We're taking on a robot for police bomb disposal units: a tracked robot with a manipulator arm that goes up to a suspect object so nobody else has to. We'd build about 40 a year, and the units look after them in their own workshops. It has to fit what they've got: no wider than 820 mm, no longer than 1.15 m over the tracks, and under 200 kg for the van's lift. Their chargers are 48 V. I want three hours of mixed work per charge, driving at 1.3 m/s or better, 25° ramps, and 90 mm of ground clearance for rubble.

The arm must lift 5 kg at full stretch, with the grip at least 1.3 m ahead of the tracks, because people leave things deep in car boots. Close in, with the gripper hanging down, it should lift 10 kg. It has to work to either side without shuffling the tracks, also on a ramp, and fold up for the drive there. It needs to pick up anything from a thin lead or a pipe to a box 200 mm wide, and turn it over as often as the operator likes.

The operator only sees what the robot shows: ahead, behind, along the arm and right at the grip. It must keep working when the jammers are on. If someone hits the stop, or the link drops, everything stops where it is and the arm must not sag. It'll be out in rain and get hosed down afterwards, so IP65.

## Design

**What the job asks of the machine**

Three load cases set the sizes.
- Ramp: 200 kg on 25° needs 200 × 9.81 × sin 25° = 829 N, plus about 178 N of rolling drag at a tenth of the ground load.
- Arm level at full stretch with 5 kg. My estimate, from a 9 kg head and wrist and a 12 kg forearm, is 323 N m at the shoulder, 166 at the elbow and 45 at the wrist, still to be tested.
- Stop or lost link: every joint holds without power.

**Carrying the arm over rubble**

1. *Sprung wheels.* With rigid wheels, a 20 mm stone under the front one tilts the 566 mm wheelbase and lifts the finger ends, 2.19 m ahead of the rear wheel, by 20 / 566 × 2,192 = 77 mm. So each side has three trailing arms and one leading arm on coil-over dampers, with about 20 mm of upward wheel travel. Each spring carries 18.5 N/mm × (87 − 75) = 222 N at rest.

2. *Right-angle track drives.* The hull is 390 mm wide inside, 195 a side. A 175 mm motor in line with a 100 mm gearbox needs 275. The motors therefore lie along the side walls on 20:1 right-angle gearboxes. Two tracks at 50 N m on a 98 mm radius pull 1,020 N, against 1,007 N on the ramp. At 150 rpm they run at 15.7 × 0.098 = 1.54 m/s.

3. *A welded steel tub.* The side plates are 5 mm S355, 8.2 kg each. Aluminium of equal stiffness would be 7.2 mm thick and weigh 4.1 kg. I accept the extra weight because it lies below the arm, and a police workshop can weld steel. Belly and rear panel are S235. The deck is 3 mm 5052 and stands on ten steel seats, which carry the arm and set the gasket's squeeze from 6 to 4 mm.

**An arm that reaches, folds and holds**

4. *Link lengths.* The upper arm is 550 mm. The forearm is 665 mm, set 123 mm aside, and the finger ends lie 535 mm past the wrist. Stretched, that is 550 + √(1,200² + 123²) = 1,756 mm. The 123 mm crank lets the forearm fold flat along the upper arm with 123 − 45 − 35 = 43 mm between the tubes.

5. *Strain wave reducers in the joints.* A linear actuator on a 100 mm lever would need 3.2 kN at the shoulder, and one rod can't swing a joint through 229°. At shoulder and elbow the motors sit inside the joint hubs.

| Joint | Needs, N m | Gives, N m | Limited by |
|---|---|---|---|
| Turret | 323 × sin 25° = 137 | 137 | reducer, size 32 |
| Shoulder | 323 | 349 | motor, 3.1 × 161 at 70% |
| Elbow | 166 | 178 | reducer, size 32 |
| Wrist pitch | 45 | 48 | reducer, 40 × 17/14 |
| Wrist roll | 10, for 5 kg held 200 mm off axis | 24 | reducer, size 17 |

Spring brakes on the rotors hold 4 × 161 = 644 N m at shoulder and elbow, and 0.5 × 160 × 17/14 = 97 at the wrist.

6. *Wrist drive moved back.* Reducer, motor and brake weigh 1.7 kg. At the wrist itself they would add 1.7 × 9.81 × 0.236 = 3.9 N m to an elbow with 12 to spare. They sit 236 mm nearer the elbow and drive through a duplex 06B chain. Its peak pull is 110 / 0.0259 = 4.2 kN. A turnbuckle takes up wear.

7. *Shoulder cheeks.* Each 6061 cheek has its bearing seat and reducer seat bored in one chucking. It stands on two dowels 146 mm apart, one in a round hole and one in a slot, so the scatter in their distance can't jam it.

**Fingers for leads, pipes and boxes**

8. A 3 N m gear motor turns a Tr14 × 3 screw through 44 and 68 teeth: 4.6 N m, or about 3.2 kN at one third efficiency. Each finger gets about 1,600 × 32 / 100 = 512 N at 100 mm from its pivot. Holding 10 kg at a friction of 0.3 takes 164 N. The screw locks itself, so the grip needs no brake. Each rubber pad ends in a hook with a 45° flank, which bears square on a box about 225 mm wide.

9. Roll is endless, through a nine-circuit slip ring. Two motors with their phases and Hall lines alone would need sixteen circuits, so their driver rides on the head.

**Power, signals and stopping**

10. The battery is 48 V, 40 Ah and lies low between the track motors. 1,920 Wh over three hours allows a mean of 640 W.

11. Radio is the normal link. A fibre socket at the rear takes over under jamming. Four cameras look ahead, behind, along the forearm and at the fingers.

12. The stop button and a watchdog open both channels of a safety relay. The brakes bite first, and the main contactor opens 0.5 s later. Cameras and radios stay on.

13. One 24 mm conduit loops from the pedestal to the arm, with swivel tees on the shoulder and elbow axes. Its loop limits the turret to −205° and +145°.

**Making 40 a year**

- Hull, deck and case: laser-cut, folded and welded. Deck lips and tub are drilled together after welding, because welding moves them.
- Joint housings, wheels and arms: turned or milled from 6061, and from 7075 where loads are high. At shoulder and elbow, the seats of reducer and bearing share a chucking.
- Shafts, axles and pivot posts: turned C45. Gears: hobbed and case-hardened 16MnCr5.
- Arm links: sawn 6063 square tube on milled plugs, bonded and screwed.
- Gripper cover: printed PA12, as its tapered shell suits neither folding nor milling.
- Bought: tracks, dampers, bearings, seals, motors, reducers, brakes, encoders, chain, lead screw, battery, radios, cameras and connectors.

**Putting it together and keeping it running**

1. Weld the tub and the deck, drill them together, coat them and set the tub's nuts.
2. Bolt on posts and axles, then track drives, idlers, rollers and wheel stations.
3. Fit the battery bay, lower in the electronics tray and wire it from above.
4. Fit the deck with its turret drive, then the tracks, with the idlers slid back.
5. Lower and strap the battery, then close the bow cover and fit the deck case.
6. Build up turret, upper arm, forearm and head, then lay the conduit.

The hull's fuses are reached through the bow hatch. The battery charges in place. Lifting it out means taking off the deck case and two straps.

**Check against the brief**

| Target | Verdict |
|---|---|
| 820 mm wide | met, 730 |
| 1.15 m over tracks | met, 1.03 m with the idlers fully forward |
| 200 kg | estimated at 160, to be weighed |
| 90 mm clearance | met standing, 100 under the drain plug; less while a bump closes the springs |
| 1.3 m/s | met by calculation, 1.54 |
| 25° ramp | drive met by calculation at the estimated 160 kg, 806 N of 1,020; at 200 kg the 1% to spare hangs on a guessed drag, to be measured; grip on the ground to be tested; tipping with the arm out to be worked out, then tested |
| 5 kg, 1.3 m ahead | reach met, 1.4 m at the middle of the pads; lift by estimate, to be tested after weighing the parts, as the shoulder's sum leaves the upper arm and elbow drive only 323 − 166 − 26 × 9.81 × 0.55 = 17 N m |
| 10 kg close in | to be tested; with the forearm level the elbow needs about 166 − 45 + 5 × 9.81 × 0.665 = 154 N m of its 178 |
| Work to either side | met on the level, as the arm shifts the centre of mass by 323 / (165 × 9.81) = 0.20 of the 0.35 m to the wheel rims; not shown on a 25° ramp, as the turret has no margin and needs a larger reducer |
| Folding up | joint travel met; room for head and cables to be tested |
| Lead to 200 mm box | met, closed to about 225 |
| Endless turning | met, as no cable bypasses the slip ring |
| Views, jamming | provided, to be tested; the fibre's reel isn't in the model yet |
| Stop without sag | the arm's brakes hold about twice the estimated load or more; the ramp asks 829 × 0.098 / 40 = 2.0 N m of each track brake, whose rating is still to be had; to be tested |
| 48 V charging | nominal voltage fits; plug, end voltage and a current under the 15 A fuse to be asked of the units |
| 3 h, IP65 | to be tested |
| 40 a year | met, no process here needs more volume |
| Upkeep in the units' workshops | to be tried on the first robot |

Weak spots still open:
- Shoulder, elbow and wrist run at about 93% of their rating, so added head weight comes straight off the payload. If it weighs more, the head must get lighter or the drives larger.
- The turret has no mechanical stop. The controller alone protects the conduit, which must not be cut shorter. A stop between column and seat has to be added.
- Overload is limited only by motor current; there are no slip clutches. What a blow does to the reducers has to be worked out.
- The gripper camera's lead passes 0.5 mm from the edge of the head's top rail and needs an edge guard against chafe.

One hazard I don't accept: where a 58 V blade fuse fits, a 32 V car fuse of the same shape fits too, and could go on arcing and start a fire. The power board's five 48 V fuses are therefore 10 × 38 mm cartridges in soldered clips, which hold no car fuse: 10 A for each arm driver and 5 A for the head. They break 10 kA at 1,000 V DC. To drive more than that, the battery would need less than 58 / 10,000 = 5.8 mΩ. Its thirteen cells in series, at 1 mΩ or more each by my estimate, have over twice as much.

design.py (build123d, millimetres) builds the pieces and their assembly, and ends with product, the parts list, where each made piece names the folder of its shop programs. Its other words: bodies: what moves as one, the first standing still; joins: how the copies of a body hold; joints: a tree, each at 0 in the pose drawn; stops: copies that meet at the end of a range; loops: pins that close a linkage; couples: gears, screws, belts and cables; rolls: how it runs on the floor; springs: their two ends; cables: drawn only; order: each copy with the way it comes from, and how far; show: about six seconds of the product at work; along: threaded on before the wire is fixed; bends: pressed aside as the other moves; yearly: how many are made in a year; spec: the ratings, loads, sizes and flows of such a product; drives: what moves each axis; tools: tool points with their payload. Part 1 of 5:

FILE: design.py
"""Tracked bomb disposal robot: sprung chassis, turret, two-link arm, wrist and gripper."""

from collections import defaultdict, namedtuple
from functools import partial
from math import acos, asin, atan2, cos, degrees, dist, hypot, pi, radians, sin, sqrt, tan

from build123d import *


# ---------------------------------------------------------------- sizes
# The front is -x. Pairs are (x, z) in the side view; across sizes count from the middle plane.
EDGE = 0.5  # lead-in chamfer
SLIP = 0.04  # taken off a pilot's diameter
PUSH_FIT = 0.01  # taken off a shaft whose bearings slide on, and off a pilot that centres a reducer: g6
PRESS, LIGHT_PRESS = 0.02, 0.008  # interference of a bearing ring: N7 or m5, and k5 up to a bore of 30
CLEAR = {3: 3.4, 4: 4.5, 5: 5.5, 6: 6.6, 8: 9, 10: 11}  # clearance holes, ISO 273
SINK = {3: 6, 4: 8, 5: 9.5, 6: 11, 8: 14, 10: 17}  # counterbores for ISO 4762 heads
CLINCH_HOLE = {4: 5.4, 5: 6.4, 6: 8.7}
PITCH = {3: 0.5, 4: 0.7, 5: 0.8, 6: 1, 8: 1.25, 10: 1.5}
BEARINGS = {"6001": (12, 28, 8), "6004": (20, 42, 12), "6206": (30, 62, 16), "6903": (17, 30, 7), "7000": (10, 26, 8), "32005": (25, 47, 15),
            "61812": (60, 78, 10), "61816": (80, 100, 10)}

# Hull
HULL_FRONT, HULL_REAR, HULL_Y, HULL_TOP = -420, 446, 200, 358
HULL_FLOOR, BOW_Z, BOW_X = 105, 185, -330
PLATE, SHEET, BELLY = 5, 3, 2
HULL_IN, FLOOR = HULL_Y - PLATE, HULL_FLOOR + BELLY
HORN_Y, PANEL_FOOT = 135, 249  # the rear panel leans 45 degrees between two horns
PANEL_LENGTH = (HULL_TOP - PANEL_FOOT) * sqrt(2)
PANEL_PLAY = 0.3
PANEL_FITTINGS = {"Stop button": (38, -95), "Isolator": (95, -45), "Charge socket": (38, 30), "Fibre socket": (38, 90)}  # (up the slope, y)
REAR_CAMERA_Z, DRAIN_X = 220, 380  # the camera looks level out of the upright stern
GASKET, GASKET_GAP, GASKET_WIDTH = 6, 4, 10  # closed-cell foam under deck, case and bow cover, squeezed by a third
LIMITER, HATCH_LAND = 12, 24  # the sleeves that set a hatch gasket's squeeze, and its width
BATTERY_HATCH, BOW_HATCH, BOW_HATCH_Z = (324, 232), (344, 82), 255  # under the case, and ahead of the electronics
BOW_COVER = tuple(size + 2 * HATCH_LAND for size in BOW_HATCH)
BOW_SCREWS = [(y, z) for y in range(-160, 161, 80) for z in (-56, 56)]
DECK, LIP, NOTCH_X = HULL_TOP + GASKET_GAP + SHEET, 42, 345
LIP_SCREW_Z, LIP_SCREWS_X, LIP_SCREWS_Y = 338, (-385, -335, -255, -100, -20, 120, 335, 415), (-140, 0, 140)
LIP_GAP, DECK_SEAT, DECK_SEATS_X = 1, (40, 10, 8), (-375, -290, -50, 200, 375)  # the lips' play, shimmed at each screw, and the blocks that the deck stands on
LIP_HOLE = 7  # ISO 273 coarse; lips and tub are drilled together after welding, with the deck clamped on its seats
ANTENNA_X, ANTENNA_Y, ANTENNA_LENGTH = 420, 168, 730
PLINTH_FRONT, PLINTH_REAR, PLINTH_TOP, PLINTH_Y, PLINTH_SHEET, FLANK = -312, -26, 470, 100, 4, 47
INLET_X, INLET_Z, INLET_HOLE = -205, 405, 32.5
NOSE_Y, NOSE_TIP, NOSE_KNEE, NOSE_TOP, NOSE_LEAD = 110, -418, -345, 445, 42
BASE_TOP, BASE_REAR = 391, 332
CASE_X, CASE_LENGTH, CASE_WIDTH, CASE_HEIGHT, CASE_SHEET, LID_LIP = 154, 348, 320, 96, 2, 17
LID_GASKET, LID_GAP, LID_RANGE, LATCH_RANGE = 3, 2, 95, 90
CASE_SCREWS = [(x, y) for x in range(-150, 151, 75) for y in (-142, 142)]
HANDLE_AT, HANDLE_HOLES = (5, 45), [(x, y) for x in (-45, 45) for y in (-20, 20)]
LATCH_X, LATCH_Z, LATCH_HOLES, HINGE_Y, HINGE_Z, HINGE_REACH, HINGE_PITCH = 120, 53, (-9, 9), 135, 70, 16, 20
KNUCKLE = (14, 8.6)  # axis of hinge and latch: up from their screws, and out from the wall
CASE_SOCKET, CASE_LAMP, CASE_CABLE = (-90, 24), (60, 54), (125, 0)
CASE_GROMMET = 32
CASE_WAYS = {"supply": (0, 0, 7), "enable": (10, 0, 3), "left signal": (-7, -7, 3), "right signal": (-7, 7, 3), "left aerial": (5, -8, 5), "right aerial": (5, 8, 5)}  # (x, y, cable) in the grommet
CAMERA_WIDTH, BRACKET_FOOT, BRACKET_SCREWS = 46, 30, (-9, 9)
NOSE_CAMERA, NOSE_CAMERA_X = (-58, 24), -328  # pivot, from the bracket's foot

# Inside the hull
BATTERY, BATTERY_X = (316, 150, 200), CASE_X
CLAMP_LENGTH, CLAMP_WEB, CLAMP_FOOT, CLAMP_BOLT, CLAMP_GAP, MODULE_Z = 250, 85, 106, 96, GASKET_GAP, 148
CLAMP_SCREWS = [(x, y) for x in (-100, 0, 100) for y in (-CLAMP_BOLT, CLAMP_BOLT)]
STRAP, STRAPS_X, BATTERY_PLUG = (50, 2 * CLAMP_FOOT, 4), (-95, 95), (-140, 26, 60, 14)  # the plug: its place, and its sizes
TRAY, TRAY_X, MOUNT_HEIGHT = (320, 334), -180, 25
TRAY_MOUNTS = [(x, y) for x in (-138, 130) for y in (-72, 72)]
SADDLES_X, SADDLE_Z, SADDLE_REACH, LANE = (-130, 0, 140, 270), 305, 30, 11  # cable saddles on the side plates, each for three by three leads
Module = namedtuple("Module", "length width height sockets")
MODULES = {"Track driver": Module(120, 90, 30, 5), "Shunt regulator": Module(80, 60, 30, 1), "Computer": Module(120, 85, 42, 8), "Converter": Module(80, 60, 30, 2),
           "Contactor": Module(50, 48, 55, 3), "Fuse holder": Module(60, 32, 30, 4), "Safety relay": Module(100, 45, 55, 4), "Media converter": Module(60, 32, 30, 2), "Data radio": Module(120, 70, 30, 4),
           "Video transmitter": Module(120, 70, 30, 4), "Backup battery": Module(170, 70, 60, 1), "Radio relay": Module(60, 32, 30, 4)}
CLAMP_MODULES = {name: (x, MODULE_Z) for name, x in (("Track driver", -50), ("Shunt regulator", 74))}  # (x, z) on the outside of each battery clamp
TRAY_MODULES = {"Computer": (25, 0, 90), "Converter": (-105, -130, 0), "Contactor": (-92, 125, 90), "Fuse holder": (-140, 125, 90),
                "Safety relay": (96, 0, 90), "Media converter": (140, 0, 90)}  # (x, y, turn)
CASE_MODULES = {"Data radio": (40, -65, 0), "Video transmitter": (40, 65, 0), "Backup battery": (-95, 0, 90), "Radio relay": (20, 0, 0)}
DRIVER_BOARD, DRIVER_STACKS, STACK_PITCH, STACK_COUNT = (110, 76), [(45, -128), (45, 128)], 30, 2
PLUG_HEIGHT, PLUG_PITCH, PEG_X = 12, 4.2, 48.5  # Molex Mini-Fit Jr
PEGS = [(end * PEG_X, side * PLUG_PITCH * (pins - 1) / 2) for end, pins in ((1, 3), (-1, 8)) for side in (-1, 1)]
OUTLETS = ("shoulder", "elbow", "wrist", "turret", "head", "tracks")
POWER_PLUGS = {**{name: (42, (2 * (n % 2) - 1) * (50 - 20 * (n // 2))) for n, name in enumerate(OUTLETS)},
               "48 V": (-45, 52), "safety": (-24, 34), "case": (20, 67), "24 V": (-46, 26), "computer": (14, -67)}
POWER_BOARD, POWER_BOARD_AT, BOARD, BOARD_RIM, STANDOFF = (110, 150), (-75, 0), 1.6, 5, 10
BOARD_FUSES = {10: [(-5, y) for y in (-50, -34, -18, -2)], 5: [(-5, 14)]}  # amperes, and places on the power board

# Running gear
TRACK_Y, TRACK_WIDTH, BELT, TREAD, HORN = 290, 150, 10, 11, 20
WHEEL_D, IDLER_D, ROLLER_D = 110, 136, 90
WHEEL_IN, WHEEL_OUT, WHEEL_WEB = 27, 57, (37, 49)  # from the track's middle
WHEEL_Z = TREAD + BELT + WHEEL_D / 2
IDLER, SPROCKET, ROLLERS = (-425, 207), (395, 165), [(-178, 287), (194, 287)]
SPROCKET_R, SPROCKET_TEETH, SPROCKET_TIP, SPROCKET_WIDTH, SPROCKET_PCD = 93, 12, 103, 20, 64
TOOTH, WINDOW = (26, 13), 24  # a tooth's thickness below its root and at its tip, and its window in the track
Arm = namedtuple("Arm", "wheel eye")  # from the pivot
TRAILING, LEADING = Arm((93, -92), (91, -52)), Arm((-80, -54), (-120, 26))
Station = namedtuple("Station", "wheel_x arm lean")  # lean: the damper's, from upright
STATIONS = [Station(-335, LEADING, 50), Station(-135, TRAILING, 14), Station(48, TRAILING, 14), Station(231, TRAILING, 6)]
ARM_BOSS, ARM_WEB, PIVOT_D, BUSH_D, BUSH_FLANGE = 22, 8, 16, 18, 1
DAMPER, STROKE, DAMPER_SEATS = 108, 22, (17, 92)
SAG, REBOUND_RING = 8, 3  # the robot's weight closes each damper by 8 of its 30; it opens onto a ring under the piston
SPRING_WIRE, SPRING_D, SPRING_COILS, SPRING_FREE = 4, 26, 8, 87  # 18.5 N/mm, and 222 N as it stands
BUMPER, EYE_PIN, EYE_SEAT = 9, 10, 4  # the stroke ends on a bumper on each rod; the eye screws' shoulders sit in seats
POST_PILOT, POST_SQUARE, POST_FOOT, FOOT_D, BOLT_STRETCH = 16, 35, 14, 44, 14
STOP_Z, STOP_SQUARE, STOP_LENGTH, BUFFER = 200, 30, 105, 35
SLIDE, SLIDE_X, SLIDE_BOLTS, SLIDE_TRAVEL = (-34, 60, 76, 24), 39, (-26, 26), (-10, 30)  # from the idler's axis: its ends, height and thickness, its bolts, the idler's travel
IDLER_NUT, JACK_Z, JACK_THREAD = (24, 30, 15), 9, 14
NUT_BAR = (74, 25, 20)
HOUSING_SCREWS = [(x, y) for x in (-34, 34) for y in (-34, 34)]
HOUSING_PILOT, HOUSING_FLANGE, TRACK_MOTOR_Y, TRACK_RATIO = 70, 114, 140, 20

# Bought drive parts
Motor = namedtuple("Motor", "od stack winding gap bore")
SMALL_MOTOR, MEDIUM_MOTOR, LARGE_MOTOR = Motor(50, 14, 4, 35, 19), Motor(70, 24, 5, 51, 36), Motor(70, 45, 5, 51, 36)
Brake = namedtuple("Brake", "od length pcd screw bore key")
SMALL_BRAKE, LARGE_BRAKE, ENCODER = Brake(46, 22, 39, 3, 8, 2), Brake(76, 35, 62, 4, 10, 3), 12
JOINT_SOCKET, INPUT_SEAL = (22, 10, 5), (17, 26, 6)
Unit = namedtuple("Unit", "ratio od flange pcd screw body depth out length bore shaft face face_pcd face_count face_screw end end_pcd end_screw pilot")
UNIT_17 = Unit(120, 84, 7, 74, 3, 64, 28.5, 20, 56.5, 19, 24, 54, 40, 12, 3, 32, 25.5, 3, 32)
UNIT_20 = Unit(160, 95, 8, 84, 3, 74, 25.5, 19, 51.5, 21, 26, 62, 46, 8, 4, 34, 27.5, 3, 36)
UNIT_32 = Unit(160, 147, 11, 132, 5, 115, 32.5, 25, 65.5, 36, 44, 97, 72, 12, 5, 54, 45, 4, 60)
SPIGOT = 4  # what is screwed to a unit's output reaches so far into its centring recess
Drive = namedtuple("Drive", "unit motor brake flange")
TURRET_DRIVE, PITCH_DRIVE, ROLL_DRIVE = Drive(UNIT_32, MEDIUM_MOTOR, LARGE_BRAKE, 7), Drive(UNIT_20, SMALL_MOTOR, SMALL_BRAKE, 4), Drive(UNIT_17, SMALL_MOTOR, SMALL_BRAKE, 5)
Cup = namedtuple("Cup", "ratio od width pcd screw reach teeth boss bore boss_pcd boss_screw hub")  # reach: from the cup's boss to the circular spline
CUP_32, CUP_40 = Cup(160, 110, 14, 100, 5, 23.8, 81.28, 52, 26, 40, 8, 6.2), Cup(160, 135, 17, 120, 6, 28.6, 101.6, 64, 32, 50, 10, 7.4)
Hub = namedtuple("Hub", "cup motor bearing journal face wall")  # from the arm's middle plane: journal's root, cup's face, inside of the front wall
SHOULDER_HUB, ELBOW_HUB = Hub(CUP_40, LARGE_MOTOR, "61816", 60, 70, 55), Hub(CUP_32, MEDIUM_MOTOR, "61812", 50, 63, 44)

Ring = namedtuple("Ring", "bore cord room")  # O-rings under covers and flanges; room: their height, squeezed
SEAT_RING, SHOULDER_RING, FLANGE_RING, SPLINE_RING = Ring(180, 2, 1.6), Ring(130, 2, 1.6), Ring(107, 1.5, 1.2), Ring(110, 1.5, 1.2)
FOOT_RING, SQUARE_RING = Ring(40, 1.5, 1.2), Ring(31, 1.5, 1.2)

# Turret and arm
TURRET_X, SEAT_D, SEAT_TOP, SEAT_FLANGE, SEAT_PCD = -205, 135, 500, (190, 16), 170
COLUMN_D, COLUMN_NECK, COLUMN_TOP, COLUMN_PCD, COLUMN_ANGLES = 126, 95, 522, 108, (15, 42, 138, 165, 195, 222, 318, 345)
TURRET_PLATE, PLATE_FLOOR, PLATE_LEDGE, PLATE_RIB, RIB_IN = (190, 250), 12, 20, 41, 50.5
SHOULDER_Z, CHEEK_R, CHEEK, CHEEK_RIM, CHEEK_RECESS = 628, 82.5, 62, 12, 20
ROW_Z, ROW, SHOULDER_COVER, ELBOW_COVER = 553, range(-60, 61, 20), 38, 18
DOWEL, CHEEK_DOWELS, KNEE_DOWELS, PLUG_RELIEF = 8, (-73, 73), [(141, 22), (169, -22)], 2
CHEEK_DOWEL_DEPTH, SLOT_PLAY = 12, 1  # the play is a dowel's, each way along its slot
UPPER_ARM, UPPER_LEAN, UPPER_TUBE, UPPER_WALL = 550, 14, 90, 4
HEAD_D, HEAD_WIDTH, HEAD_BORE, HEAD_PCD, HEAD_SCREWS, HEAD_NECK, HEAD_STEM = 116, 81.8, 88, 103, 12, 62, 120
STEM_SCREWS, UPPER_CLIPS = [(x, y) for x in (78, 108) for y in (-32, 32)], (185, 300, 375)
DOUBLER, COLLAR_END, ELBOW_RIM, ELBOW_RIM_WIDTH = 5, 105, 86, 12  # plates on the upper arm, at its root and behind the elbow
SHIELD, SHIELD_PCD, FORK, FORK_PILOT = 10, 79, 14, 90
FORE_LEAN, CRANK, FORE_TUBE, FORE_WALL, FORE_FROM, FORE_TO = 33, 123, 70, 3, 98, 368
KNEE_SCREWS, KNEE_LENGTH = [(x, y) for x in (125, 185) for y in (-22, 22)], 102
KNEE_WIDTH = 69.4  # over the tube's two milled lands, which set the fork's width
FORE_CLIP, JUNCTION_X, ARM_CAMERA, ARM_CAMERA_X = (205, -8), 322, (-25, 60), 152
BARREL_X, WRIST_X, BARREL_D, WRIST_D = 429.3, 665, 100, 68
CASE_STEM, CASE_STEM_SCREWS, CHAIN_ROOM, CASE_SIDE = 42, [(x, y) for x in (-92, -72) for y in (-20, 20)], 13, 21
LID_SCREWS, LID_DOWELS = [(-22, -36), (-22, 36), (22, -36), (22, 36), (80, 0), (125, 0), (170, 0)], [(57, 0), (193, 0)]
LID_DOWEL, LID_DOWEL_DEPTH = 10, 6.5
CHAIN_PITCH, CHAIN_STRANDS, CHAIN_LINKS, CHAIN_TEETH, TURNBUCKLE = 9.525, (-5.12, 5.12), 65, (14, 17), 7  # ISO 606, 06B-2; the turnbuckle stands for 7 pitches
HUB_SHAFT, WRIST_SHAFT, WRIST_BEARING, WRIST_SEAL, WRIST_BOSS = 20, 25, 15, (35, 47, 5), (62, 36)  # the bearings' inner faces lie 15 from the middle
CHAIN_HATCH, HATCH_X, HATCH_SCREWS = 56, 118, [(x, z) for x in (-34, 34) for z in (-16.5, 16.5)]
WRIST_BOX = (10, -12)

# Head: x runs from the wrist axis to the fingers
HEAD_LEAN, NECK_PLATE, NECK_SCREWS, NECK_FOOT, NECK_PCD, NECK_CABLE = 31, (37, 47), [(x, y) for x in (60, 76) for y in (-10, 10)], (84, 94), 70, 52
NECK_EYE, NECK_SLIT = 11, 5  # the head's 6 mm lead is pressed sideways into its eye
ROLL_FACE, SLIP_RING, FRAME = 115, (86, 50, 16), 44
BULKHEAD_REAR, BULKHEAD_FRONT, BULKHEAD_Y = (118, 128), (262, 280), (78, 84)
FRAME_SHEET, TOOL_PLATE, TOOL_PLATE_Y, TOOL_SCREWS, RAIL_Y, RAIL_SCREWS = 4, (108, 410), (95, 70), (-48, 48), 48, (-42, 42)
HEAD_DRIVER, HEAD_DRIVER_X, HEAD_DRIVER_SCREWS = (56, 60, 20), 156, (-36, 36)
HEAD_CAMERA_X, HEAD_CAMERA_SCREWS = 402, (-24, 24)  # on the upper jaw plate, where it sees the fingers
GRIP_MOTOR_Y, GRIP_MOTOR_FACE, GEAR_MODULE, GEAR_TEETH, GEAR_FACE = 56, 276, 1, (44, 68), (288, 296)
GEAR_CASE, GEAR_CASE_SCREWS, JAW_SCREWS = 306, [(x, y) for x in (-70, 70) for y in (-33, 33)], (-52, 0, 52)
GREASE_CAP = (10, 15, 289)
JAW_GAP, JAW_PLATE, SCREW_END, SCREW_LEAD = 13.2, 10, 400, 3
FINGER_PIVOT, FINGER_Y, FINGER_D, FINGER_ROOT, FINGER_END, TIP_END = 415, 55, 24, 447, 535, 582
FINGER_CRANK, CRANK_ANGLE, LINK, CROSSHEAD_Y, FINGER_RANGE = 34, -21, 62, 27, (-18.5, 56)
COVER_END, COVER_WALL, COVER_SCREWS = 446, 2.5, [(350, -30), (350, 30)]
TIP_PIN, THRUST_WASHER, SCREW_SEAL, SCREW_TAP = 8, 3, (16, 24, 5), (6, 16)  # the lead screw's seal, and the thread in its end
TONGUE, GUIDE = (-4, 32, 16, 7), (326, 408)  # the crosshead's tongues (ends, width, height) and their slots in the jaw plates
PAD, PAD_WIDTH, PAD_RUBBER, PAD_HOOK, PAD_FLOOR = (20, 84), 12, 4, (14, 11), 9.5  # on the fingers' inner sides; the hook's length and height
CONDUIT, TEE_THREAD, TEE_HEIGHT, TEE_HALF = 24, 20, 20, 22  # tees: M20 x 1.5, EN 60423

# Worked out from the sizes above
PIVOTS = [(s.wheel_x - s.arm.wheel[0], WHEEL_Z - s.arm.wheel[1]) for s in STATIONS]
EYES = [(x + s.arm.eye[0], z + s.arm.eye[1]) for (x, z), s in zip(PIVOTS, STATIONS)]
DAMPER_TOPS = [(x + DAMPER * sin(radians(s.lean)), z + DAMPER * cos(radians(s.lean))) for (x, z), s in zip(EYES, STATIONS)]
TRACK_LOOP = [(STATIONS[-1].wheel_x, WHEEL_Z, WHEEL_D / 2), (*SPROCKET, SPROCKET_R), (*ROLLERS[1], ROLLER_D / 2), (*ROLLERS[0], ROLLER_D / 2),
              (*IDLER, IDLER_D / 2), (STATIONS[0].wheel_x, WHEEL_Z, WHEEL_D / 2)]
CHAIN_RUN = WRIST_X - BARREL_X
CHAIN_LOOP = [(x, 0, CHAIN_PITCH / 2 / sin(pi / n)) for x, n in zip((0, CHAIN_RUN), CHAIN_TEETH)]
CRANK_PIN = (FINGER_CRANK * sin(radians(CRANK_ANGLE)), -FINGER_CRANK * cos(radians(CRANK_ANGLE)))
OUT, FLIP = Mode.SUBTRACT, Rot(180, 0, 0)
STANDING, HANGING = (Align.CENTER, Align.CENTER, Align.MIN), (Align.CENTER, Align.CENTER, Align.MAX)


# ---------------------------------------------------------------- sketches and features
def frame(origin, x_dir, z_dir):
    return Location(Plane(origin, x_dir=x_dir, z_dir=z_dir))


def polar(radius, angle):
    return radius * cos(radians(angle)), radius * sin(radians(angle))


def circle_of(pcd, count, z=0, start=0, down=False):
    """Places on a bolt circle; their z points out of the face."""
    return spots([polar(pcd / 2, start + 360 * k / count) for k in range(count)], z, down)


def spots(points, z=0, down=False):
    return [Pos(x, y, z) * (FLIP if down else Location()) for x, y in points]


def corners(length, width, rim=0):
    return [(x * (length / 2 - rim), y * (width / 2 - rim)) for x in (-1, 1) for y in (-1, 1)]


def outline(points, radius=0):
    """A polygon; a third number rounds that corner."""
    with BuildSketch() as sketch:
        with BuildLine():
            Polyline(*[p[:2] for p in points], close=True)
        make_face()
        for p in points:
            if size := (p[2] if len(p) > 2 else radius):
                fillet(sketch.vertices().sort_by_distance((*p[:2], 0))[0], size)
    return sketch.sketch


def oblong(x0, x1, y0, y1, radius=0):
    return outline([(x0, y0), (x1, y0), (x1, y1), (x0, y1)], radius)


def normals(circles):
    """Outward angle of each straight run of a band that goes anticlockwise round the circles (x, y, r)."""
    return [degrees(atan2(b[1] - a[1], b[0] - a[0]) - acos((a[2] - b[2]) / dist(a[:2], b[:2]))) for a, b in zip(circles, circles[1:] + circles[:1])]


def wrap(circles, grow=0):
    """The face inside such a band."""
    angles = normals(circles)
    on = lambda c, angle: Vector(c[:2]) + Vector(polar(c[2] + grow, angle))
    with BuildSketch() as sketch:
        with BuildLine():
            for k, c in enumerate(circles):
                ThreePointArc(on(c, angles[k - 1]), on(c, angles[k - 1] + (angles[k] - angles[k - 1]) % 360 / 2), on(c, angles[k]))
                Line(on(c, angles[k]), on(circles[(k + 1) % len(circles)], angles[k]))
        make_face()
    return sketch.sketch


def marks(circles, count, grow=0, phase=0):
    """Places (x, y, outward angle, circle or None) on such a band, evenly spaced as measured along the line that lies grow outside it."""
    angles, runs = normals(circles), []
    for k, c in enumerate(circles):
        after = circles[(k + 1) % len(circles)]
        runs += [radians((angles[k] - angles[k - 1]) % 360) * (c[2] + grow), sqrt(dist(c[:2], after[:2]) ** 2 - (c[2] - after[2]) ** 2)]
    found = []
    for n in range(count):
        s, i = (n + phase) * sum(runs) / count, 0
        while s > runs[i]:
            s, i = s - runs[i], i + 1
        x, y, r = circles[i // 2]
        angle, on = (angles[i // 2], s) if i % 2 else (angles[i // 2 - 1] + degrees(s / (r + grow)), 0)
        found.append((x + polar(r, angle)[0] + polar(on, angle + 90)[0], y + polar(r, angle)[1] + polar(on, angle + 90)[1], angle, None if i % 2 else i // 2))
    return found


def blended(parts, radius, without=()):
    """Sketches joined, less others, with all sharp corners rounded."""
    with BuildSketch() as sketch:
        for part in parts:
            add(part)
        for part in without:
            add(part, mode=OUT)
        ways = lambda v: [e.tangent_at(t) for e in sketch.edges() for t in (0, 1) if (e @ t - Vector(v)).length < 1e-4]
        sharp = [v for v in sketch.vertices() if len(w := ways(v)) == 2 and abs(w[0].dot(w[1])) < 0.999]
        if sharp:
            fillet(sharp, radius)
    return sketch.sketch


def arch(radius, foot, corner):
    """A half round on two straight sides."""
    with BuildSketch() as sketch:
        with BuildLine():
            Polyline((-radius, 0), (-radius, foot), (radius, foot), (radius, 0))
            ThreePointArc((radius, 0), (0, radius), (-radius, 0))
        make_face()
        fillet(sketch.vertices().group_by(Axis.Y)[0], corner)
    return sketch.sketch


def centred(size, radius=0, x=0):
    return oblong(x - size[0] / 2, x + size[0] / 2, -size[1] / 2, size[1] / 2, radius)


def disc(d, x=0, y=0):
    with BuildSketch() as sketch:
        with Locations((x, y)):
            Circle(d / 2)
    return sketch.sketch


def slot(a, b, width):
    return wrap([(*a, width / 2), (*b, width / 2)])


def dowel_slot(x, y, d):
    """For one of two dowels that lie along x: it fits across, and takes up the scatter of their distance."""
    return slot((x - SLOT_PLAY, y), (x + SLOT_PLAY, y), d + SLIP)


def slab(sketch, z0, z1, mode=Mode.ADD, at=Location()):
    """Extrudes a sketch between two heights."""
    extrude(at * Pos(0, 0, z0) * sketch, amount=z1 - z0, dir=Plane(at).z_dir, mode=mode)


def round_body(profile, edge=EDGE, mode=Mode.ADD, at=Location()):
    """Revolves a profile of (diameter, z) about z, with its square outer edges chamfered; a third number is that edge's own chamfer."""
    points, broken = [Vector(p[0] / 2, p[1]) for p in profile], []
    sense = sum(a.cross(b).Z for a, b in zip(points, points[1:] + points[:1]))
    for k, p in enumerate(points):
        back, on = points[k - 1] - p, points[(k + 1) % len(points)] - p
        size = profile[k][2] if len(profile[k]) > 2 else edge
        if size and p.X and on.cross(back).Z * sense > 0 and abs(back.dot(on)) < 1e-6 and min(back.length, on.length) >= size * 1.9:
            broken += [p + back.normalized() * size, p + on.normalized() * size]
        else:
            broken.append(p)
    with BuildSketch(Plane.XZ) as section:
        with BuildLine():
            Polyline(*broken, close=True)
        make_face()
    revolve(at * section.sketch, axis=Axis(at.position, Plane(at).z_dir), mode=mode)


def steps(*runs):
    """Profile points of plain diameters (d, z from, z to)."""
    return [(d, z) for d, *ends in runs for z in ends]


def shaft(*runs, **words):
    round_body([(0, runs[0][1]), *steps(*runs), (0, runs[-1][2])], **words)


def drill(places, d, depth):
    with Locations(*places):
        Cylinder(d / 2, depth, align=HANGING, mode=OUT)


def screw_holes(places, size, depth, sunk=0):
    drill(places, CLEAR[size], depth)
    if sunk:
        drill(places, SINK[size], sunk)


def seat(place, d, depth):
    """A bore with its lead-in."""
    round_body([(0, 0), (d + 2 * EDGE, 0), (d, -EDGE), (d, -depth), (0, -depth)], 0, OUT, place)


KEY_DEPTH = {2: (1.2, 1), 3: (1.8, 1.4), 5: (3, 2.3), 6: (3.5, 2.8), 8: (4, 3.3)}  # DIN 6885: in the shaft, in the hub


def key_seat(d, width, z0, z1):
    """The key lies on the +x side, from z0 to z1."""
    slab(slot((z0, 0), (z1, 0), width), d / 2 - KEY_DEPTH[width][0], d, OUT, frame((0, 0, 0), (0, 0, 1), (1, 0, 0)))


def keyway(d, width, z0, z1):
    slab(oblong(0, d / 2 + KEY_DEPTH[width][1], -width / 2, width / 2), z0, z1, OUT)


def bent(points, t):
    """Section of a sheet along a middle line, bent at an inside radius of one thickness."""
    line = [Vector(p) for p in points]
    ways = [(b - a).normalized() for a, b in zip(line, line[1:])]
    sides = []
    for hand in (1, -1):
        side = []
        for p, a, b in zip(line, ways[:1] + ways, ways + ways[-1:]):
            middle = (a + b).normalized()
            q = p + Vector(-middle.Y, middle.X) * (hand * t / 2 / middle.dot(a))
            side.append((q.X, q.Y, 0 if a == b else t if a.cross(b).Z * hand > 0 else 2 * t))
        sides.append(side)
    return outline(sides[0] + sides[1][::-1])


def flange(root, width, t, leg):
    """Folds a leg up 90 degrees. root: on the inside face where the bend starts, x along it, y outward. leg: a length, or an outline from the bend's end."""
    axis = Plane(root * Pos(0, 0, t))
    revolve(root * Rot(90, 0, 0) * oblong(-width / 2, width / 2, -t, 0), axis=Axis(axis.origin, axis.x_dir), revolution_arc=90)
    slab(leg if isinstance(leg, Sketch) else oblong(-width / 2, width / 2, 0, leg), -t, 0, at=root * Pos(0, t, t) * Rot(90, 0, 0))


def trough(length, width, height, t):
    """Floor and long walls of an open box on z = 0, whose two ends are welded on; sizes outside."""
    y, h = (width - t) / 2, t / 2
    slab(bent([(-y, height), (-y, h), (y, h), (y, height)], t), t - length / 2, length / 2 - t, at=END_VIEW)


def trough_end(x, width, height, t):
    slab(outline([(-width / 2, height), (-width / 2, 0, 2 * t), (width / 2, 0, 2 * t), (width / 2, height)]), x, x + t, at=END_VIEW)


SIDE_VIEW = frame((0, 0, 0), (1, 0, 0), (0, -1, 0))  # sketch x, y = product x, z
END_VIEW = frame((0, 0, 0), (0, 1, 0), (1, 0, 0))  # sketch x, y = product y, z


def facing(point, way):
    """A place whose z points along way."""
    return frame(point, (0, 1, 0) if abs(way[1]) < 0.5 else (1, 0, 0), way)


# ---------------------------------------------------------------- hull and deck
FLOOR_SCREWS, MOUNT_SCREWS = [(BATTERY_X + x, y) for x, y in CLAMP_SCREWS], [(TRAY_X + x, y) for x, y in TRAY_MOUNTS]
BOW = facing((HULL_FRONT, 0, BOW_HATCH_Z), (-1, 0, 0))
BOW_NUTS = [BOW * p for p in spots(BOW_SCREWS)]
BELLY_FITTINGS = {"Rear camera": facing((HULL_REAR, 0, REAR_CAMERA_Z), (1, 0, 0)), "Drain plug": Pos(DRAIN_X, 0, HULL_FLOOR) * FLIP}
RIM_NOTCH = HULL_REAR - (HULL_TOP - PANEL_FOOT) - SHEET / sqrt(2)
PANEL = frame((HULL_REAR, 0, PANEL_FOOT), (-1, 0, 1), (1, 0, 1))  # x up the slope, z outward
flank_y = lambda z: PLINTH_Y + (PLINTH_TOP - z) / tan(radians(FLANK))
INLET = frame((INLET_X, -flank_y(INLET_Z), INLET_Z), (1, 0, 0), (0, -sin(radians(FLANK)), cos(radians(FLANK))))


def fitting_hole(name, place, t):
    drill([place], FITTINGS[name].thread + PANEL_PLAY, t)


def make_side_plate():
    """Both faces stay bare of powder where a post, a flange or a bolt's head clamps them."""
    with BuildPart() as plate:
        slab(outline([(HULL_FRONT, HULL_TOP), (HULL_FRONT, BOW_Z, 6), (BOW_X, HULL_FLOOR, 6), (HULL_REAR, HULL_FLOOR, 6), (HULL_REAR, HULL_TOP)]), 0, PLATE)
        slab(disc(HOUSING_FLANGE + 4, *SPROCKET), 0, PLATE)  # backs the bearing housing's O-ring all round
        drill(spots(PIVOTS + DAMPER_TOPS + ROLLERS, PLATE), POST_PILOT + 0.2, PLATE)
        screw_holes(spots([(x, STOP_Z) for x, _ in ROLLERS], PLATE), 10, PLATE)
        screw_holes(spots([(SPROCKET[0] + x, SPROCKET[1] + z) for x, z in HOUSING_SCREWS], PLATE), 8, PLATE)
        drill(spots([SPROCKET], PLATE), HOUSING_PILOT + 0.3, PLATE)
        screw_holes(spots([(NUT_BAR_X, IDLER[1] + z) for z in SLIDE_BOLTS], PLATE), 10, PLATE)
        drill(spots([(x, LIP_SCREW_Z) for x in LIP_SCREWS_X], PLATE), CLINCH_HOLE[6], PLATE)
    return plate.part


def make_belly():
    h = BELLY / 2
    mitre = h * tan(atan2(BOW_X - HULL_FRONT, BOW_Z - HULL_FLOOR) / 2), h * tan(atan2(BOW_Z - HULL_FLOOR, BOW_X - HULL_FRONT) / 2)
    line = [(HULL_FRONT + h, HULL_TOP), (HULL_FRONT + h, BOW_Z + mitre[0]), (BOW_X + mitre[1], HULL_FLOOR + h), (HULL_REAR - h, HULL_FLOOR + h), (HULL_REAR - h, HULL_TOP)]
    with BuildPart() as belly:
        slab(bent(line, BELLY), -HULL_IN, HULL_IN, at=SIDE_VIEW)
        slab(oblong(-HORN_Y, HORN_Y, PANEL_FOOT - SHEET / sqrt(2), HULL_TOP), HULL_REAR - BELLY, HULL_REAR, OUT, END_VIEW)
        screw_holes(spots(FLOOR_SCREWS + MOUNT_SCREWS, FLOOR), 6, BELLY)
        slab(centred(BOW_HATCH, 5), -BELLY, 0, OUT, BOW)
        drill(BOW_NUTS, CLINCH_HOLE[6], BELLY)
        for name, place in BELLY_FITTINGS.items():
            fitting_hole(name, place, BELLY)
        drill([facing((HULL_FRONT, y, LIP_SCREW_Z), (-1, 0, 0)) for y in LIP_SCREWS_Y], CLINCH_HOLE[6], BELLY)
    return belly.part


def make_bow_cover():
    """All the hull's fuses lie within a hand's reach behind it, and the unplugged tray passes through its hatch."""
    with BuildPart() as cover:
        slab(centred(BOW_COVER, 6), 0, SHEET)
        screw_holes(spots(BOW_SCREWS, SHEET), 6, SHEET)
    return cover.part


def flat_gasket(size, opening, screws):
    """Each screw's hole holds a limiter."""
    with BuildPart() as gasket:
        slab(centred(size, 6), 0, GASKET)
        slab(centred(opening, 5), 0, GASKET, OUT)
        drill(spots(screws, GASKET), LIMITER, GASKET)
    return gasket.part


CASE_FLAT = (CASE_LENGTH, CASE_WIDTH - 4 * CASE_SHEET)
make_bow_gasket = partial(flat_gasket, BOW_COVER, BOW_HATCH, BOW_SCREWS)
make_case_gasket = partial(flat_gasket, CASE_FLAT, (BATTERY_HATCH[0], CASE_FLAT[1] - 2 * HATCH_LAND), CASE_SCREWS)
NUT_BAR_X = IDLER[0] + SLIDE_X


def make_nut_bar():
    """Welded all round behind the idler slide's bolt holes; its threads are blind."""
    with BuildPart() as bar:
        Box(*NUT_BAR)
        drill(spots([(x, 0) for x in SLIDE_BOLTS], NUT_BAR[2] / 2), 10, 17)
    return bar.part


def make_rear_panel():
    with BuildPart() as panel:
        slab(oblong(0, PANEL_LENGTH, -HORN_Y, HORN_Y), -SHEET, 0)
        for name, (up, y) in PANEL_FITTINGS.items():
            fitting_hole(name, Pos(up, -y), SHEET)
    return panel.part


def make_horn_cheek():
    inner, rise = HULL_REAR - BELLY, HULL_TOP - PANEL_FOOT + 6
    with BuildPart() as cheek:
        slab(outline([(inner, HULL_TOP), (RIM_NOTCH, HULL_TOP), (RIM_NOTCH, HULL_TOP - 8), (inner - 6, HULL_TOP - rise), (inner, HULL_TOP - rise)]), 0, SHEET)
    return cheek.part


def hull_plan(ends, sides, horns, notch):
    """An outline with two horns, so far inside the tub's outer faces."""
    front, rear, side, horn = HULL_FRONT + ends, HULL_REAR - ends, HULL_Y - sides, HORN_Y + horns
    return [(front, -side), (rear, -side), (rear, -horn), (notch, -horn), (notch, horn), (rear, horn), (rear, side), (front, side)]


def rim_of(t):
    w = GASKET_WIDTH
    with BuildPart() as rim:
        slab(outline(hull_plan(BELLY, PLATE, SHEET, RIM_NOTCH)), 0, t)
        slab(outline(hull_plan(BELLY + w, PLATE + w, SHEET + w, RIM_NOTCH - w), 4), 0, t, OUT)
    return rim.part


make_hull_rim, make_deck_gasket = partial(rim_of, SHEET), partial(rim_of, GASKET)


def make_deck_seat():
    """Welded to the rim's inner edge: it takes the deck's load and sets the gasket's squeeze."""
    with BuildPart() as block:
        Box(*DECK_SEAT)
    return block.part


def make_deck():
    under, leg, middle, root = DECK - SHEET, LIP - 2 * SHEET, (HULL_FRONT + HULL_REAR) / 2, SHEET - LIP_GAP
    lip = lambda x, y, turn: Pos(x, y, under) * Rot(0, 0, turn) * Rot(0, 180, 0)
    with BuildPart() as deck:
        slab(outline(hull_plan(root, root, root, NOTCH_X)), under, DECK)
        flange(lip(HULL_FRONT + root, 0, 90), 2 * (HULL_Y - root) - 1, SHEET, leg)
        for s in (-1, 1):
            flange(lip(middle, s * (HULL_Y - root), 90 - 90 * s), HULL_REAR - HULL_FRONT - 2 * root - 1, SHEET, leg)
            flange(lip(HULL_REAR - root, s * (HULL_Y + HORN_Y) / 2, -90), HULL_Y - HORN_Y - 2 * root - 1, SHEET, leg)
            flange(lip(HULL_REAR - root - 33, s * (HORN_Y + root), 90 + 90 * s), 65, SHEET, leg)
            drill([facing((x, s * (HULL_Y + LIP_GAP + SHEET), LIP_SCREW_Z), (0, s, 0)) for x in LIP_SCREWS_X], LIP_HOLE, SHEET)
            drill([Pos(ANTENNA_X, s * ANTENNA_Y, DECK)], 16.2, SHEET)  # N-type bulkhead socket
        drill([facing((HULL_FRONT - LIP_GAP - SHEET, y, LIP_SCREW_Z), (-1, 0, 0)) for y in LIP_SCREWS_Y], LIP_HOLE, SHEET)
        slab(oblong(PLINTH_FRONT + 8, PLINTH_REAR - 20, -175, 175, 15), under, DECK, OUT)  # under the plinth
        slab(centred(BATTERY_HATCH, 8, CASE_X), under, DECK, OUT)
        drill([Pos(PLINTH_FRONT - 26, NOSE_LEAD, DECK)], 44, SHEET)  # cable way
    return deck.part


def hat(top, t):
    """Section of a flat top on two sloping flanks that stand on the deck."""
    a = radians(FLANK)
    foot, shoulder = DECK + t * cos(a), flank_y(top) - t / 2 * tan(a / 2)
    half = [(shoulder, top - t / 2), (flank_y(foot) - t / 2 * sin(a), foot - t / 2 * cos(a))]
    return bent([(-y, z) for y, z in half[::-1]] + half, t)


def hat_end(top, t):
    side = [(flank_y(top), top, 2 * t), (flank_y(DECK + 3), DECK + 3), (flank_y(DECK + 3), DECK)]
    with BuildPart() as end:
        slab(outline([(-y, *rest) for y, *rest in side[::-1]] + side), 0, t)
    return end.part


make_plinth_end, make_case_base_end = partial(hat_end, PLINTH_TOP, PLINTH_SHEET), partial(hat_end, BASE_TOP, SHEET)
SEAT_SCREWS = [Pos(TURRET_X, 0) * p for p in circle_of(SEAT_PCD, 12, PLINTH_TOP, 15)]


def make_plinth():
    with BuildPart() as plinth:
        slab(hat(PLINTH_TOP, PLINTH_SHEET), PLINTH_FRONT + PLINTH_SHEET, PLINTH_REAR - PLINTH_SHEET, at=END_VIEW)
        drill([Pos(TURRET_X, 0, PLINTH_TOP)], SEAT_D + 0.3, PLINTH_SHEET)
        screw_holes(SEAT_SCREWS, 6, PLINTH_SHEET)
        drill([INLET], INLET_HOLE, PLINTH_SHEET)
    return plinth.part


def make_case_base():
    with BuildPart() as base:
        slab(hat(BASE_TOP, SHEET), PLINTH_REAR, BASE_REAR, at=END_VIEW)
        slab(centred(BATTERY_HATCH, 8, CASE_X), BASE_TOP - SHEET, BASE_TOP, OUT)
        drill(spots([(CASE_X + x, y) for x, y in CASE_SCREWS], BASE_TOP), CLINCH_HOLE[6], SHEET)
    return base.part


NOSE_SLOPE = atan2(NOSE_TOP - DECK - SHEET, NOSE_KNEE - NOSE_TIP)
NOSE_GROMMET = Pos(PLINTH_FRONT - 12, NOSE_LEAD, NOSE_TOP)


def make_nose():
    h = SHEET / 2
    line = [(NOSE_TIP + h * sin(NOSE_SLOPE), DECK + h * cos(NOSE_SLOPE)), (NOSE_KNEE + h * tan(NOSE_SLOPE / 2), NOSE_TOP - h), (PLINTH_FRONT, NOSE_TOP - h)]
    with BuildPart() as nose:
        slab(bent(line, SHEET), -NOSE_Y, NOSE_Y, at=SIDE_VIEW)
        drill(spots([(NOSE_CAMERA_X, y) for y in BRACKET_SCREWS], NOSE_TOP), CLINCH_HOLE[5], SHEET)
        drill([NOSE_GROMMET], 10, SHEET)  # for the camera lead
    return nose.part


def make_nose_cheek():
    with BuildPart() as cheek:
        slab(outline([(NOSE_TIP, DECK), (PLINTH_FRONT, DECK), (PLINTH_FRONT, NOSE_TOP), (NOSE_KNEE, NOSE_TOP, 2 * SHEET), (NOSE_TIP, DECK + SHEET)]), 0, SHEET)
    return cheek.part


def camera_bracket(pivot):
    half, (x, z) = CAMERA_WIDTH / 2 - SHEET, pivot
    with BuildPart() as bracket:
        slab(oblong(-BRACKET_FOOT / 2, BRACKET_FOOT / 2, -half, half), 0, SHEET)
        for s in (-1, 1):
            neck = oblong(-BRACKET_FOOT / 2, BRACKET_FOOT / 2, 0, 22)
            ear = wrap([(0, 22, BRACKET_FOOT / 2), (s * x, z - 2 * SHEET, 10)])
            with BuildSketch() as leg:
                add(neck)
                add(ear)
            flange(Rot(0, 0, 90 - 90 * s) * Pos(0, half, SHEET), BRACKET_FOOT, SHEET, leg.sketch)
            screw_holes([facing((x, s * (CAMERA_WIDTH / 2 + SHEET), z), (0, s, 0))], 5, SHEET)
        screw_holes(spots([(0, y) for y in BRACKET_SCREWS], SHEET), 5, SHEET)
    return bracket.part


make_nose_camera_bracket, make_arm_camera_bracket = partial(camera_bracket, NOSE_CAMERA), partial(camera_bracket, ARM_CAMERA)


def module_holes(name, x=0, y=0, turn=0, z=0):
    m = MODULES[name]
    return [Pos(x, y, z) * Rot(0, 0, turn) * p for p in spots(corners(m.length + 12, m.width - 12))]


# Places on the case's walls; their z points outward
HANDLES = [frame((HANDLE_AT[0], s * CASE_WIDTH / 2, HANDLE_AT[1]), (-s, 0, 0), (0, s, 0)) for s in (-1, 1)]
LATCHES = [frame((LATCH_X, s * CASE_WIDTH / 2, LATCH_Z), (-s, 0, 0), (0, s, 0)) for s in (-1, 1)]
HINGES = [frame((-CASE_LENGTH / 2, s * HINGE_Y, HINGE_Z), (0, -1, 0), (-1, 0, 0)) for s in (-1, 1)]

CASE_NUTS = [[h * p for p in spots(HANDLE_HOLES)] for h in HANDLES] + [[h * Pos(x, 0) for x in LATCH_HOLES] for h in LATCHES] + [[h * Pos(x * HINGE_PITCH / 2, 0) for h in HINGES for x in (-1, 1)]]
LID_NUTS = [(HINGE_REACH - CASE_LENGTH / 2, s * HINGE_Y + k * HINGE_PITCH / 2) for s in (-1, 1) for k in (-1, 1)]
CASE_FITTINGS = {"Socket": facing((CASE_LENGTH / 2, *CASE_SOCKET), (1, 0, 0)), "Pilot lamp": facing((CASE_LENGTH / 2, *CASE_LAMP), (1, 0, 0))}


def make_case():
    with BuildPart() as case:
        trough(CASE_LENGTH, CASE_WIDTH, CASE_HEIGHT, CASE_SHEET)
        screw_holes(spots(CASE_SCREWS, CASE_SHEET), 6, CASE_SHEET)
        drill(sum(CASE_NUTS[:-1], []), CLINCH_HOLE[4], CASE_SHEET)
        drill([p for name, at in CASE_MODULES.items() for p in module_holes(name, *at, CASE_SHEET)], CLINCH_HOLE[4], CASE_SHEET)
        drill(spots([CASE_CABLE], CASE_SHEET), CASE_GROMMET, CASE_SHEET)
    return case.part


def make_case_front():
    with BuildPart() as end:
        trough_end(-CASE_LENGTH / 2, CASE_WIDTH, CASE_HEIGHT, CASE_SHEET)
        drill(CASE_NUTS[-1], CLINCH_HOLE[4], CASE_SHEET)
    return end.part


def make_case_rear():
    with BuildPart() as end:
        trough_end(CASE_LENGTH / 2 - CASE_SHEET, CASE_WIDTH, CASE_HEIGHT, CASE_SHEET)
        for name, place in CASE_FITTINGS.items():
            fitting_hole(name, place, CASE_SHEET)
    return end.part


LID_LENGTH, LID_WIDTH = CASE_LENGTH + 4 * CASE_SHEET, CASE_WIDTH + 4 * CASE_SHEET


def make_case_lid():
    with BuildPart() as lid:
        trough(LID_LENGTH, LID_WIDTH, LID_LIP, CASE_SHEET)
        drill(spots(LID_NUTS, CASE_SHEET), CLINCH_HOLE[4], CASE_SHEET)
    return lid.part


def make_lid_end():
    with BuildPart() as end:
        trough_end(LID_LENGTH / 2 - CASE_SHEET, LID_WIDTH, LID_LIP, CASE_SHEET)
    return end.part


def make_lid_gasket():
    with BuildPart() as gasket:
        slab(centred((CASE_LENGTH, CASE_WIDTH), 2), 0, LID_GASKET)
        slab(centred((CASE_LENGTH - 2 * GASKET_WIDTH, CASE_WIDTH - 2 * GASKET_WIDTH), 4), 0, LID_GASKET, OUT)
    return gasket.part


def make_battery_tray():
    end, h = BATTERY[0] / 2 + SHEET + SHEET / 2, SHEET / 2
    with BuildPart() as tray:
        slab(bent([(-end, 30), (-end, h), (end, h), (end, 30)], SHEET), -CLAMP_WEB, CLAMP_WEB, at=SIDE_VIEW)
        slab(centred((CLAMP_LENGTH, 2 * CLAMP_FOOT), 5), 0, SHEET)
        screw_holes(spots(CLAMP_SCREWS, SHEET), 6, SHEET)
    return tray.part


CLAMP_TOP = BATTERY[2] + CLAMP_GAP
CLAMP_FACES = {name: frame((x, CLAMP_WEB, z), (-1, 0, 0), (0, 1, 0)) for name, (x, z) in CLAMP_MODULES.items()}
CLAMP_NUTS = {6: [spots([p for p in CLAMP_SCREWS if p[1] > 0], down=True), spots([(x, CLAMP_BOLT) for x in STRAPS_X], CLAMP_TOP)],
              4: [[face * p for name, face in CLAMP_FACES.items() for p in module_holes(name)]]}


def make_battery_clamp():
    """A channel on either side of the battery; it stays in the hull, and carries a track's driver."""
    web, h = CLAMP_WEB - SHEET / 2, SHEET / 2
    with BuildPart() as clamp:
        slab(bent([(CLAMP_FOOT, CLAMP_TOP - h), (web, CLAMP_TOP - h), (web, h), (CLAMP_FOOT, h)], SHEET), -CLAMP_LENGTH / 2, CLAMP_LENGTH / 2, at=END_VIEW)
        for x in (-58, 58):
            slab(oblong(x - 40, x + 40, 25, 90, 12), -CLAMP_WEB, SHEET - CLAMP_WEB, OUT, SIDE_VIEW)
        for d, faces in CLAMP_NUTS.items():
            drill(sum(faces, []), CLINCH_HOLE[d], SHEET)
    return clamp.part


def make_battery_strap():
    with BuildPart() as strap:
        slab(centred(STRAP, 6), 0, STRAP[2])
        screw_holes(spots([(0, -CLAMP_BOLT), (0, CLAMP_BOLT)], STRAP[2]), 6, STRAP[2])
    return strap.part


def make_battery_pad():
    with BuildPart() as pad:
        slab(centred((STRAP[0] - 6, 120), 5), 0, GASKET)
    return pad.part


def make_battery_liner():
    """Keeps the battery off the nuts in the clamp's web."""
    with BuildPart() as liner:
        slab(centred((CLAMP_LENGTH - 10, 30), 5), 0, GASKET)
    return liner.part


DRIVER_HOLES = corners(*DRIVER_BOARD, BOARD_RIM)
POWER_HOLES = corners(*POWER_BOARD, BOARD_RIM) + [(s * (POWER_BOARD[0] / 2 - BOARD_RIM), 0) for s in (-1, 1)]
DRIVER_POSTS = [(x + dx, y + dy) for x, y in DRIVER_STACKS for dx, dy in DRIVER_HOLES]
POWER_POSTS = [(POWER_BOARD_AT[0] + dx, POWER_BOARD_AT[1] + dy) for dx, dy in POWER_HOLES]


def make_electronics_tray():
    with BuildPart() as tray:
        slab(centred(TRAY, 8), 0, SHEET)
        screw_holes(spots(TRAY_MOUNTS, SHEET), 6, SHEET)
        drill(spots(DRIVER_POSTS + POWER_POSTS, SHEET), 4.2, SHEET)
        drill([p for name, at in TRAY_MODULES.items() for p in module_holes(name, *at, SHEET)], CLINCH_HOLE[4], SHEET)
    return tray.part


def circuit_board(size, holes, pegs=()):
    with BuildPart() as board:
        slab(centred(size), 0, BOARD)
        drill(spots(holes, BOARD), 3.2, BOARD)
        if pegs:
            drill(spots(pegs, BOARD), 3, BOARD)
    return board.part


make_arm_driver_board, make_power_board = partial(circuit_board, DRIVER_BOARD, DRIVER_HOLES, PEGS), partial(circuit_board, POWER_BOARD, POWER_HOLES)

# ---------------------------------------------------------------- running gear
# Posts and axles stand on the side plate (z = 0) with a pilot, an O-ring and one M10 bolt, which has a free length to stretch in.
REACH = TRACK_Y - HULL_Y


def post(ring, foot, *runs):
    shaft((POST_PILOT - SLIP, 0.5 - PLATE, 0), (ring.bore, 0, ring.room), (foot, ring.room, POST_FOOT), *runs)
    drill([Pos(0, 0, 0.5 - PLATE) * FLIP], CLEAR[10], BOLT_STRETCH)
    drill([Pos(0, 0, 0.5 - PLATE) * FLIP], 10, 41)
    drill([Pos(0, 0, runs[-1][2])], 8, 22)


def make_pivot_post():
    boss = ARM_BOSS + BUSH_FLANGE + 0.1
    with BuildPart() as piece:
        post(FOOT_RING, FOOT_D, (26, POST_FOOT, REACH - boss), (PIVOT_D - SLIP, REACH - boss, REACH + boss))
    return piece.part


def plain_cap(t):
    with BuildPart() as cap:
        round_body([(CLEAR[8], 0), (36, 0), (36, t, 1.5), (CLEAR[8], t)])
    return cap.part


PIVOT_CAP, SPROCKET_CAP = 5, 6
make_pivot_cap, make_sprocket_cap = partial(plain_cap, PIVOT_CAP), partial(plain_cap, SPROCKET_CAP)


def make_damper_post():
    with BuildPart() as piece:
        post(SQUARE_RING, 48, (24, POST_FOOT, REACH - ARM_WEB))
        drill([Pos(0, 0, REACH - ARM_WEB)], EYE_PIN, EYE_SEAT)
        for turn in range(0, 360, 90):
            slab(oblong(POST_SQUARE / 2, 30, -30, 30), 0, POST_FOOT, OUT, Rot(0, 0, turn))
    return piece.part


def make_roller_axle():
    with BuildPart() as axle:
        post(FOOT_RING, FOOT_D, (26, POST_FOOT, REACH - WHEEL_WEB[1]), (20 - PUSH_FIT, REACH - WHEEL_WEB[1], REACH + WHEEL_WEB[1]))
    return axle.part


# The idler's axle slides in a rail. A jack screw pushes its nut forward, and one bolt through the hub clamps it from outside.
SLIDE_ROOF = IDLER_NUT[2] + 1


def make_idler_axle():
    t, inner, outer = SLIDE[3], REACH - WHEEL_WEB[1], REACH + WHEEL_WEB[1]
    with BuildPart() as axle:
        shaft((POST_PILOT - SLIP, SLIDE_ROOF + 0.5, t), (FOOT_D, t, t + 12), (26, t + 12, inner), (20 - PUSH_FIT, inner, outer))
        screw_holes([Pos(0, 0, outer)], 10, outer)
    return axle.part


def make_idler_slide():
    front, rear, height, t = SLIDE
    half = [(front, 24, 10), (0, height / 2, 20), (rear, height / 2, 5)]
    with BuildPart() as slide:
        slab(outline([(x, -y, r) for x, y, r in half] + half[::-1]), 0, t)
        slab(oblong(front - 10, rear - JACK_THREAD, -IDLER_NUT[1] / 2 - 0.5, IDLER_NUT[1] / 2 + 0.5, 6), 0, SLIDE_ROOF, OUT)
        slab(slot(*[(x, 0) for x in SLIDE_TRAVEL], POST_PILOT + 0.2), 0, t, OUT)
        screw_holes(spots([(SLIDE_X, y) for y in SLIDE_BOLTS], t), 10, t, 10.5)
        drill([facing((rear, 0, JACK_Z), (1, 0, 0))], 8, JACK_THREAD)
    return slide.part


def make_idler_nut():
    with BuildPart() as nut:
        Box(*IDLER_NUT)
        drill([Pos(0, 0, IDLER_NUT[2] / 2)], 10, IDLER_NUT[2])
    return nut.part


def make_stop_post():
    with BuildPart() as piece:
        Box(STOP_SQUARE, STOP_SQUARE, STOP_LENGTH, align=STANDING)
        drill([FLIP], 10, 28)
        drill([facing((0, -STOP_SQUARE / 2, REACH), (0, -1, 0))], 6, 18)
    return piece.part


def swing_arm(arm, web):
    """The pivot at the origin, z across the track."""
    _, od, width = BEARINGS["6004"]
    wheel, eye = (*arm.wheel, 27), (*arm.eye, 10)
    with BuildPart() as piece:
        slab(blended([disc(38), disc(54, *arm.wheel), *web], 8), -ARM_WEB, ARM_WEB)
        for boss in (disc(38), wrap([wheel, eye])):
            slab(boss, -ARM_BOSS, -ARM_WEB)
        for boss in (disc(38), disc(54, *arm.wheel)):
            slab(boss, ARM_WEB, ARM_BOSS)
        for face in (Pos(0, 0, ARM_BOSS), Pos(0, 0, -ARM_BOSS) * FLIP):
            seat(face, BUSH_D, ARM_BOSS)
            seat(Pos(*arm.wheel) * face, od - PRESS, width)
        drill(spots([arm.wheel], ARM_BOSS), od - 6, 2 * ARM_BOSS)
        drill(spots([arm.eye], -ARM_WEB), 8, ARM_BOSS)
        drill(spots([arm.eye], -ARM_WEB), EYE_PIN, EYE_SEAT)
    return piece.part


def make_trailing_arm():
    return swing_arm(TRAILING, [slot((0, 0), TRAILING.wheel, 30)])


def make_leading_arm():
    knee = (LEADING.wheel[0] + 4, 0)
    return swing_arm(LEADING, [slot((0, 0), knee, 34), slot(knee, LEADING.wheel, 34)])


def make_wheel_axle():
    inner, shoulder, end = ARM_BOSS - BEARINGS["6004"][2], WHEEL_WEB[0] - 0.3, WHEEL_WEB[1] - 0.5
    half = [(20 + LIGHT_PRESS, inner, shoulder), (16 - SLIP, shoulder, end)]
    with BuildPart() as axle:
        shaft(*[(d, -z1, -z0) for d, z0, z1 in half[::-1]], (25, -inner, inner), *half)
        drill([Pos(0, 0, end), Pos(0, 0, -end) * FLIP], 8, 20)
    return axle.part


def make_wheel_spacer():
    with BuildPart() as spacer:
        round_body(steps((20.1, ARM_BOSS, WHEEL_WEB[0]), (26, WHEEL_WEB[0], ARM_BOSS)), 0.3)
    return spacer.part


def dished(d):
    """The outer face of a wheel, from the rim inward."""
    return [(d, WHEEL_OUT, 1.5), (d - 12, WHEEL_OUT), (d - 16, WHEEL_WEB[1])]


def make_road_wheel():
    with BuildPart() as wheel:
        round_body([(16, WHEEL_WEB[0]), (WHEEL_D - 16, WHEEL_WEB[0]), (WHEEL_D - 12, WHEEL_IN), (WHEEL_D, WHEEL_IN, 1.5), *dished(WHEEL_D), (16, WHEEL_WEB[1])])
    return wheel.part


def twin_wheel(d, waist):
    half = [(waist, WHEEL_IN), (d, WHEEL_IN), *dished(d), *steps((BEARINGS["6004"][1] - PRESS, WHEEL_WEB[1], WHEEL_WEB[0])), (30, WHEEL_WEB[0])]
    with BuildPart() as wheel:
        round_body(half + [(p[0], -p[1], *p[2:]) for p in half[::-1]])
    return wheel.part


make_idler, make_return_roller = partial(twin_wheel, IDLER_D, 56), partial(twin_wheel, ROLLER_D, 44)


def hub_cap(screw):
    with BuildPart() as cap:
        round_body([(CLEAR[screw], 0), (26, 0), (26, 1), (52, 1), (52, 9), (42, 13), (CLEAR[screw], 13)])
    return cap.part


make_hub_cap, make_idler_cap = partial(hub_cap, 8), partial(hub_cap, 10)


def make_sprocket():
    step, half = 360 / SPROCKET_TEETH, SPROCKET_WIDTH / 2
    tooth = outline([(SPROCKET_R - 6, -TOOTH[0] / 2), (SPROCKET_TIP, -TOOTH[1] / 2), (SPROCKET_TIP, TOOTH[1] / 2), (SPROCKET_R - 6, TOOTH[0] / 2)])
    with BuildSketch() as window:
        add(disc(152))
        add(disc(88), mode=OUT)
        add(Pos(16, 0) * outline([(0, 0), polar(100, -30), polar(100, 30)]), mode=Mode.INTERSECT)
    with BuildPart() as wheel:
        slab(blended([disc(2 * SPROCKET_R), *[Rot(0, 0, k * step) * tooth for k in range(SPROCKET_TEETH)]], 3.5), -half, half)
        for k in range(6):
            slab(blended([window.sketch], 7), -half, half, OUT, Rot(0, 0, 60 * k))
        seat(Pos(0, 0, half), 44, SPROCKET_WIDTH)
        drill(circle_of(SPROCKET_PCD, 6, half, 30), 6, SPROCKET_WIDTH)
    return wheel.part


# Along the sprocket shaft, from the robot's middle plane
HOUSING_FROM = HULL_IN + 0.4  # the pilot ends short of the gearbox, so that the screws clamp the side plate
SHAFT_BEARINGS, HUB_FROM, HUB_TO = (HOUSING_FROM + 3, 244), 272, TRACK_Y + SPROCKET_WIDTH / 2 + 12
SHAFT_END = 25  # both ends; the hub is clamped against 130 mm2 of the shoulder
SHAFT_KEYS = [(SHAFT_END, 135, 185), (SHAFT_END, 278, 306)]


def make_sprocket_hub():
    face = TRACK_Y + SPROCKET_WIDTH / 2
    with BuildPart() as hub:
        round_body([(SHAFT_END, HUB_FROM), *steps((44 - SLIP, HUB_FROM, face), (84, face, HUB_TO)), (SHAFT_END, HUB_TO)])
        screw_holes(circle_of(SPROCKET_PCD, 6, HUB_TO, 30), 6, 12, 6.5)
        keyway(SHAFT_END, 8, HUB_FROM, HUB_TO)
    return hub.part


def make_sprocket_shaft():
    inner, outer = SHAFT_BEARINGS
    with BuildPart() as piece:
        shaft((SHAFT_END - SLIP, 125, inner - 2), (30 + LIGHT_PRESS, inner - 2, inner + 16), (36, inner + 16, outer), (30 + LIGHT_PRESS, outer, HUB_FROM), (SHAFT_END - PUSH_FIT, HUB_FROM, HUB_TO - 0.5))
        drill([Pos(0, 0, HUB_TO - 0.5)], 8, 20)
        for d, z0, z1 in SHAFT_KEYS:
            key_seat(d, 8, z0, z1)
    return piece.part
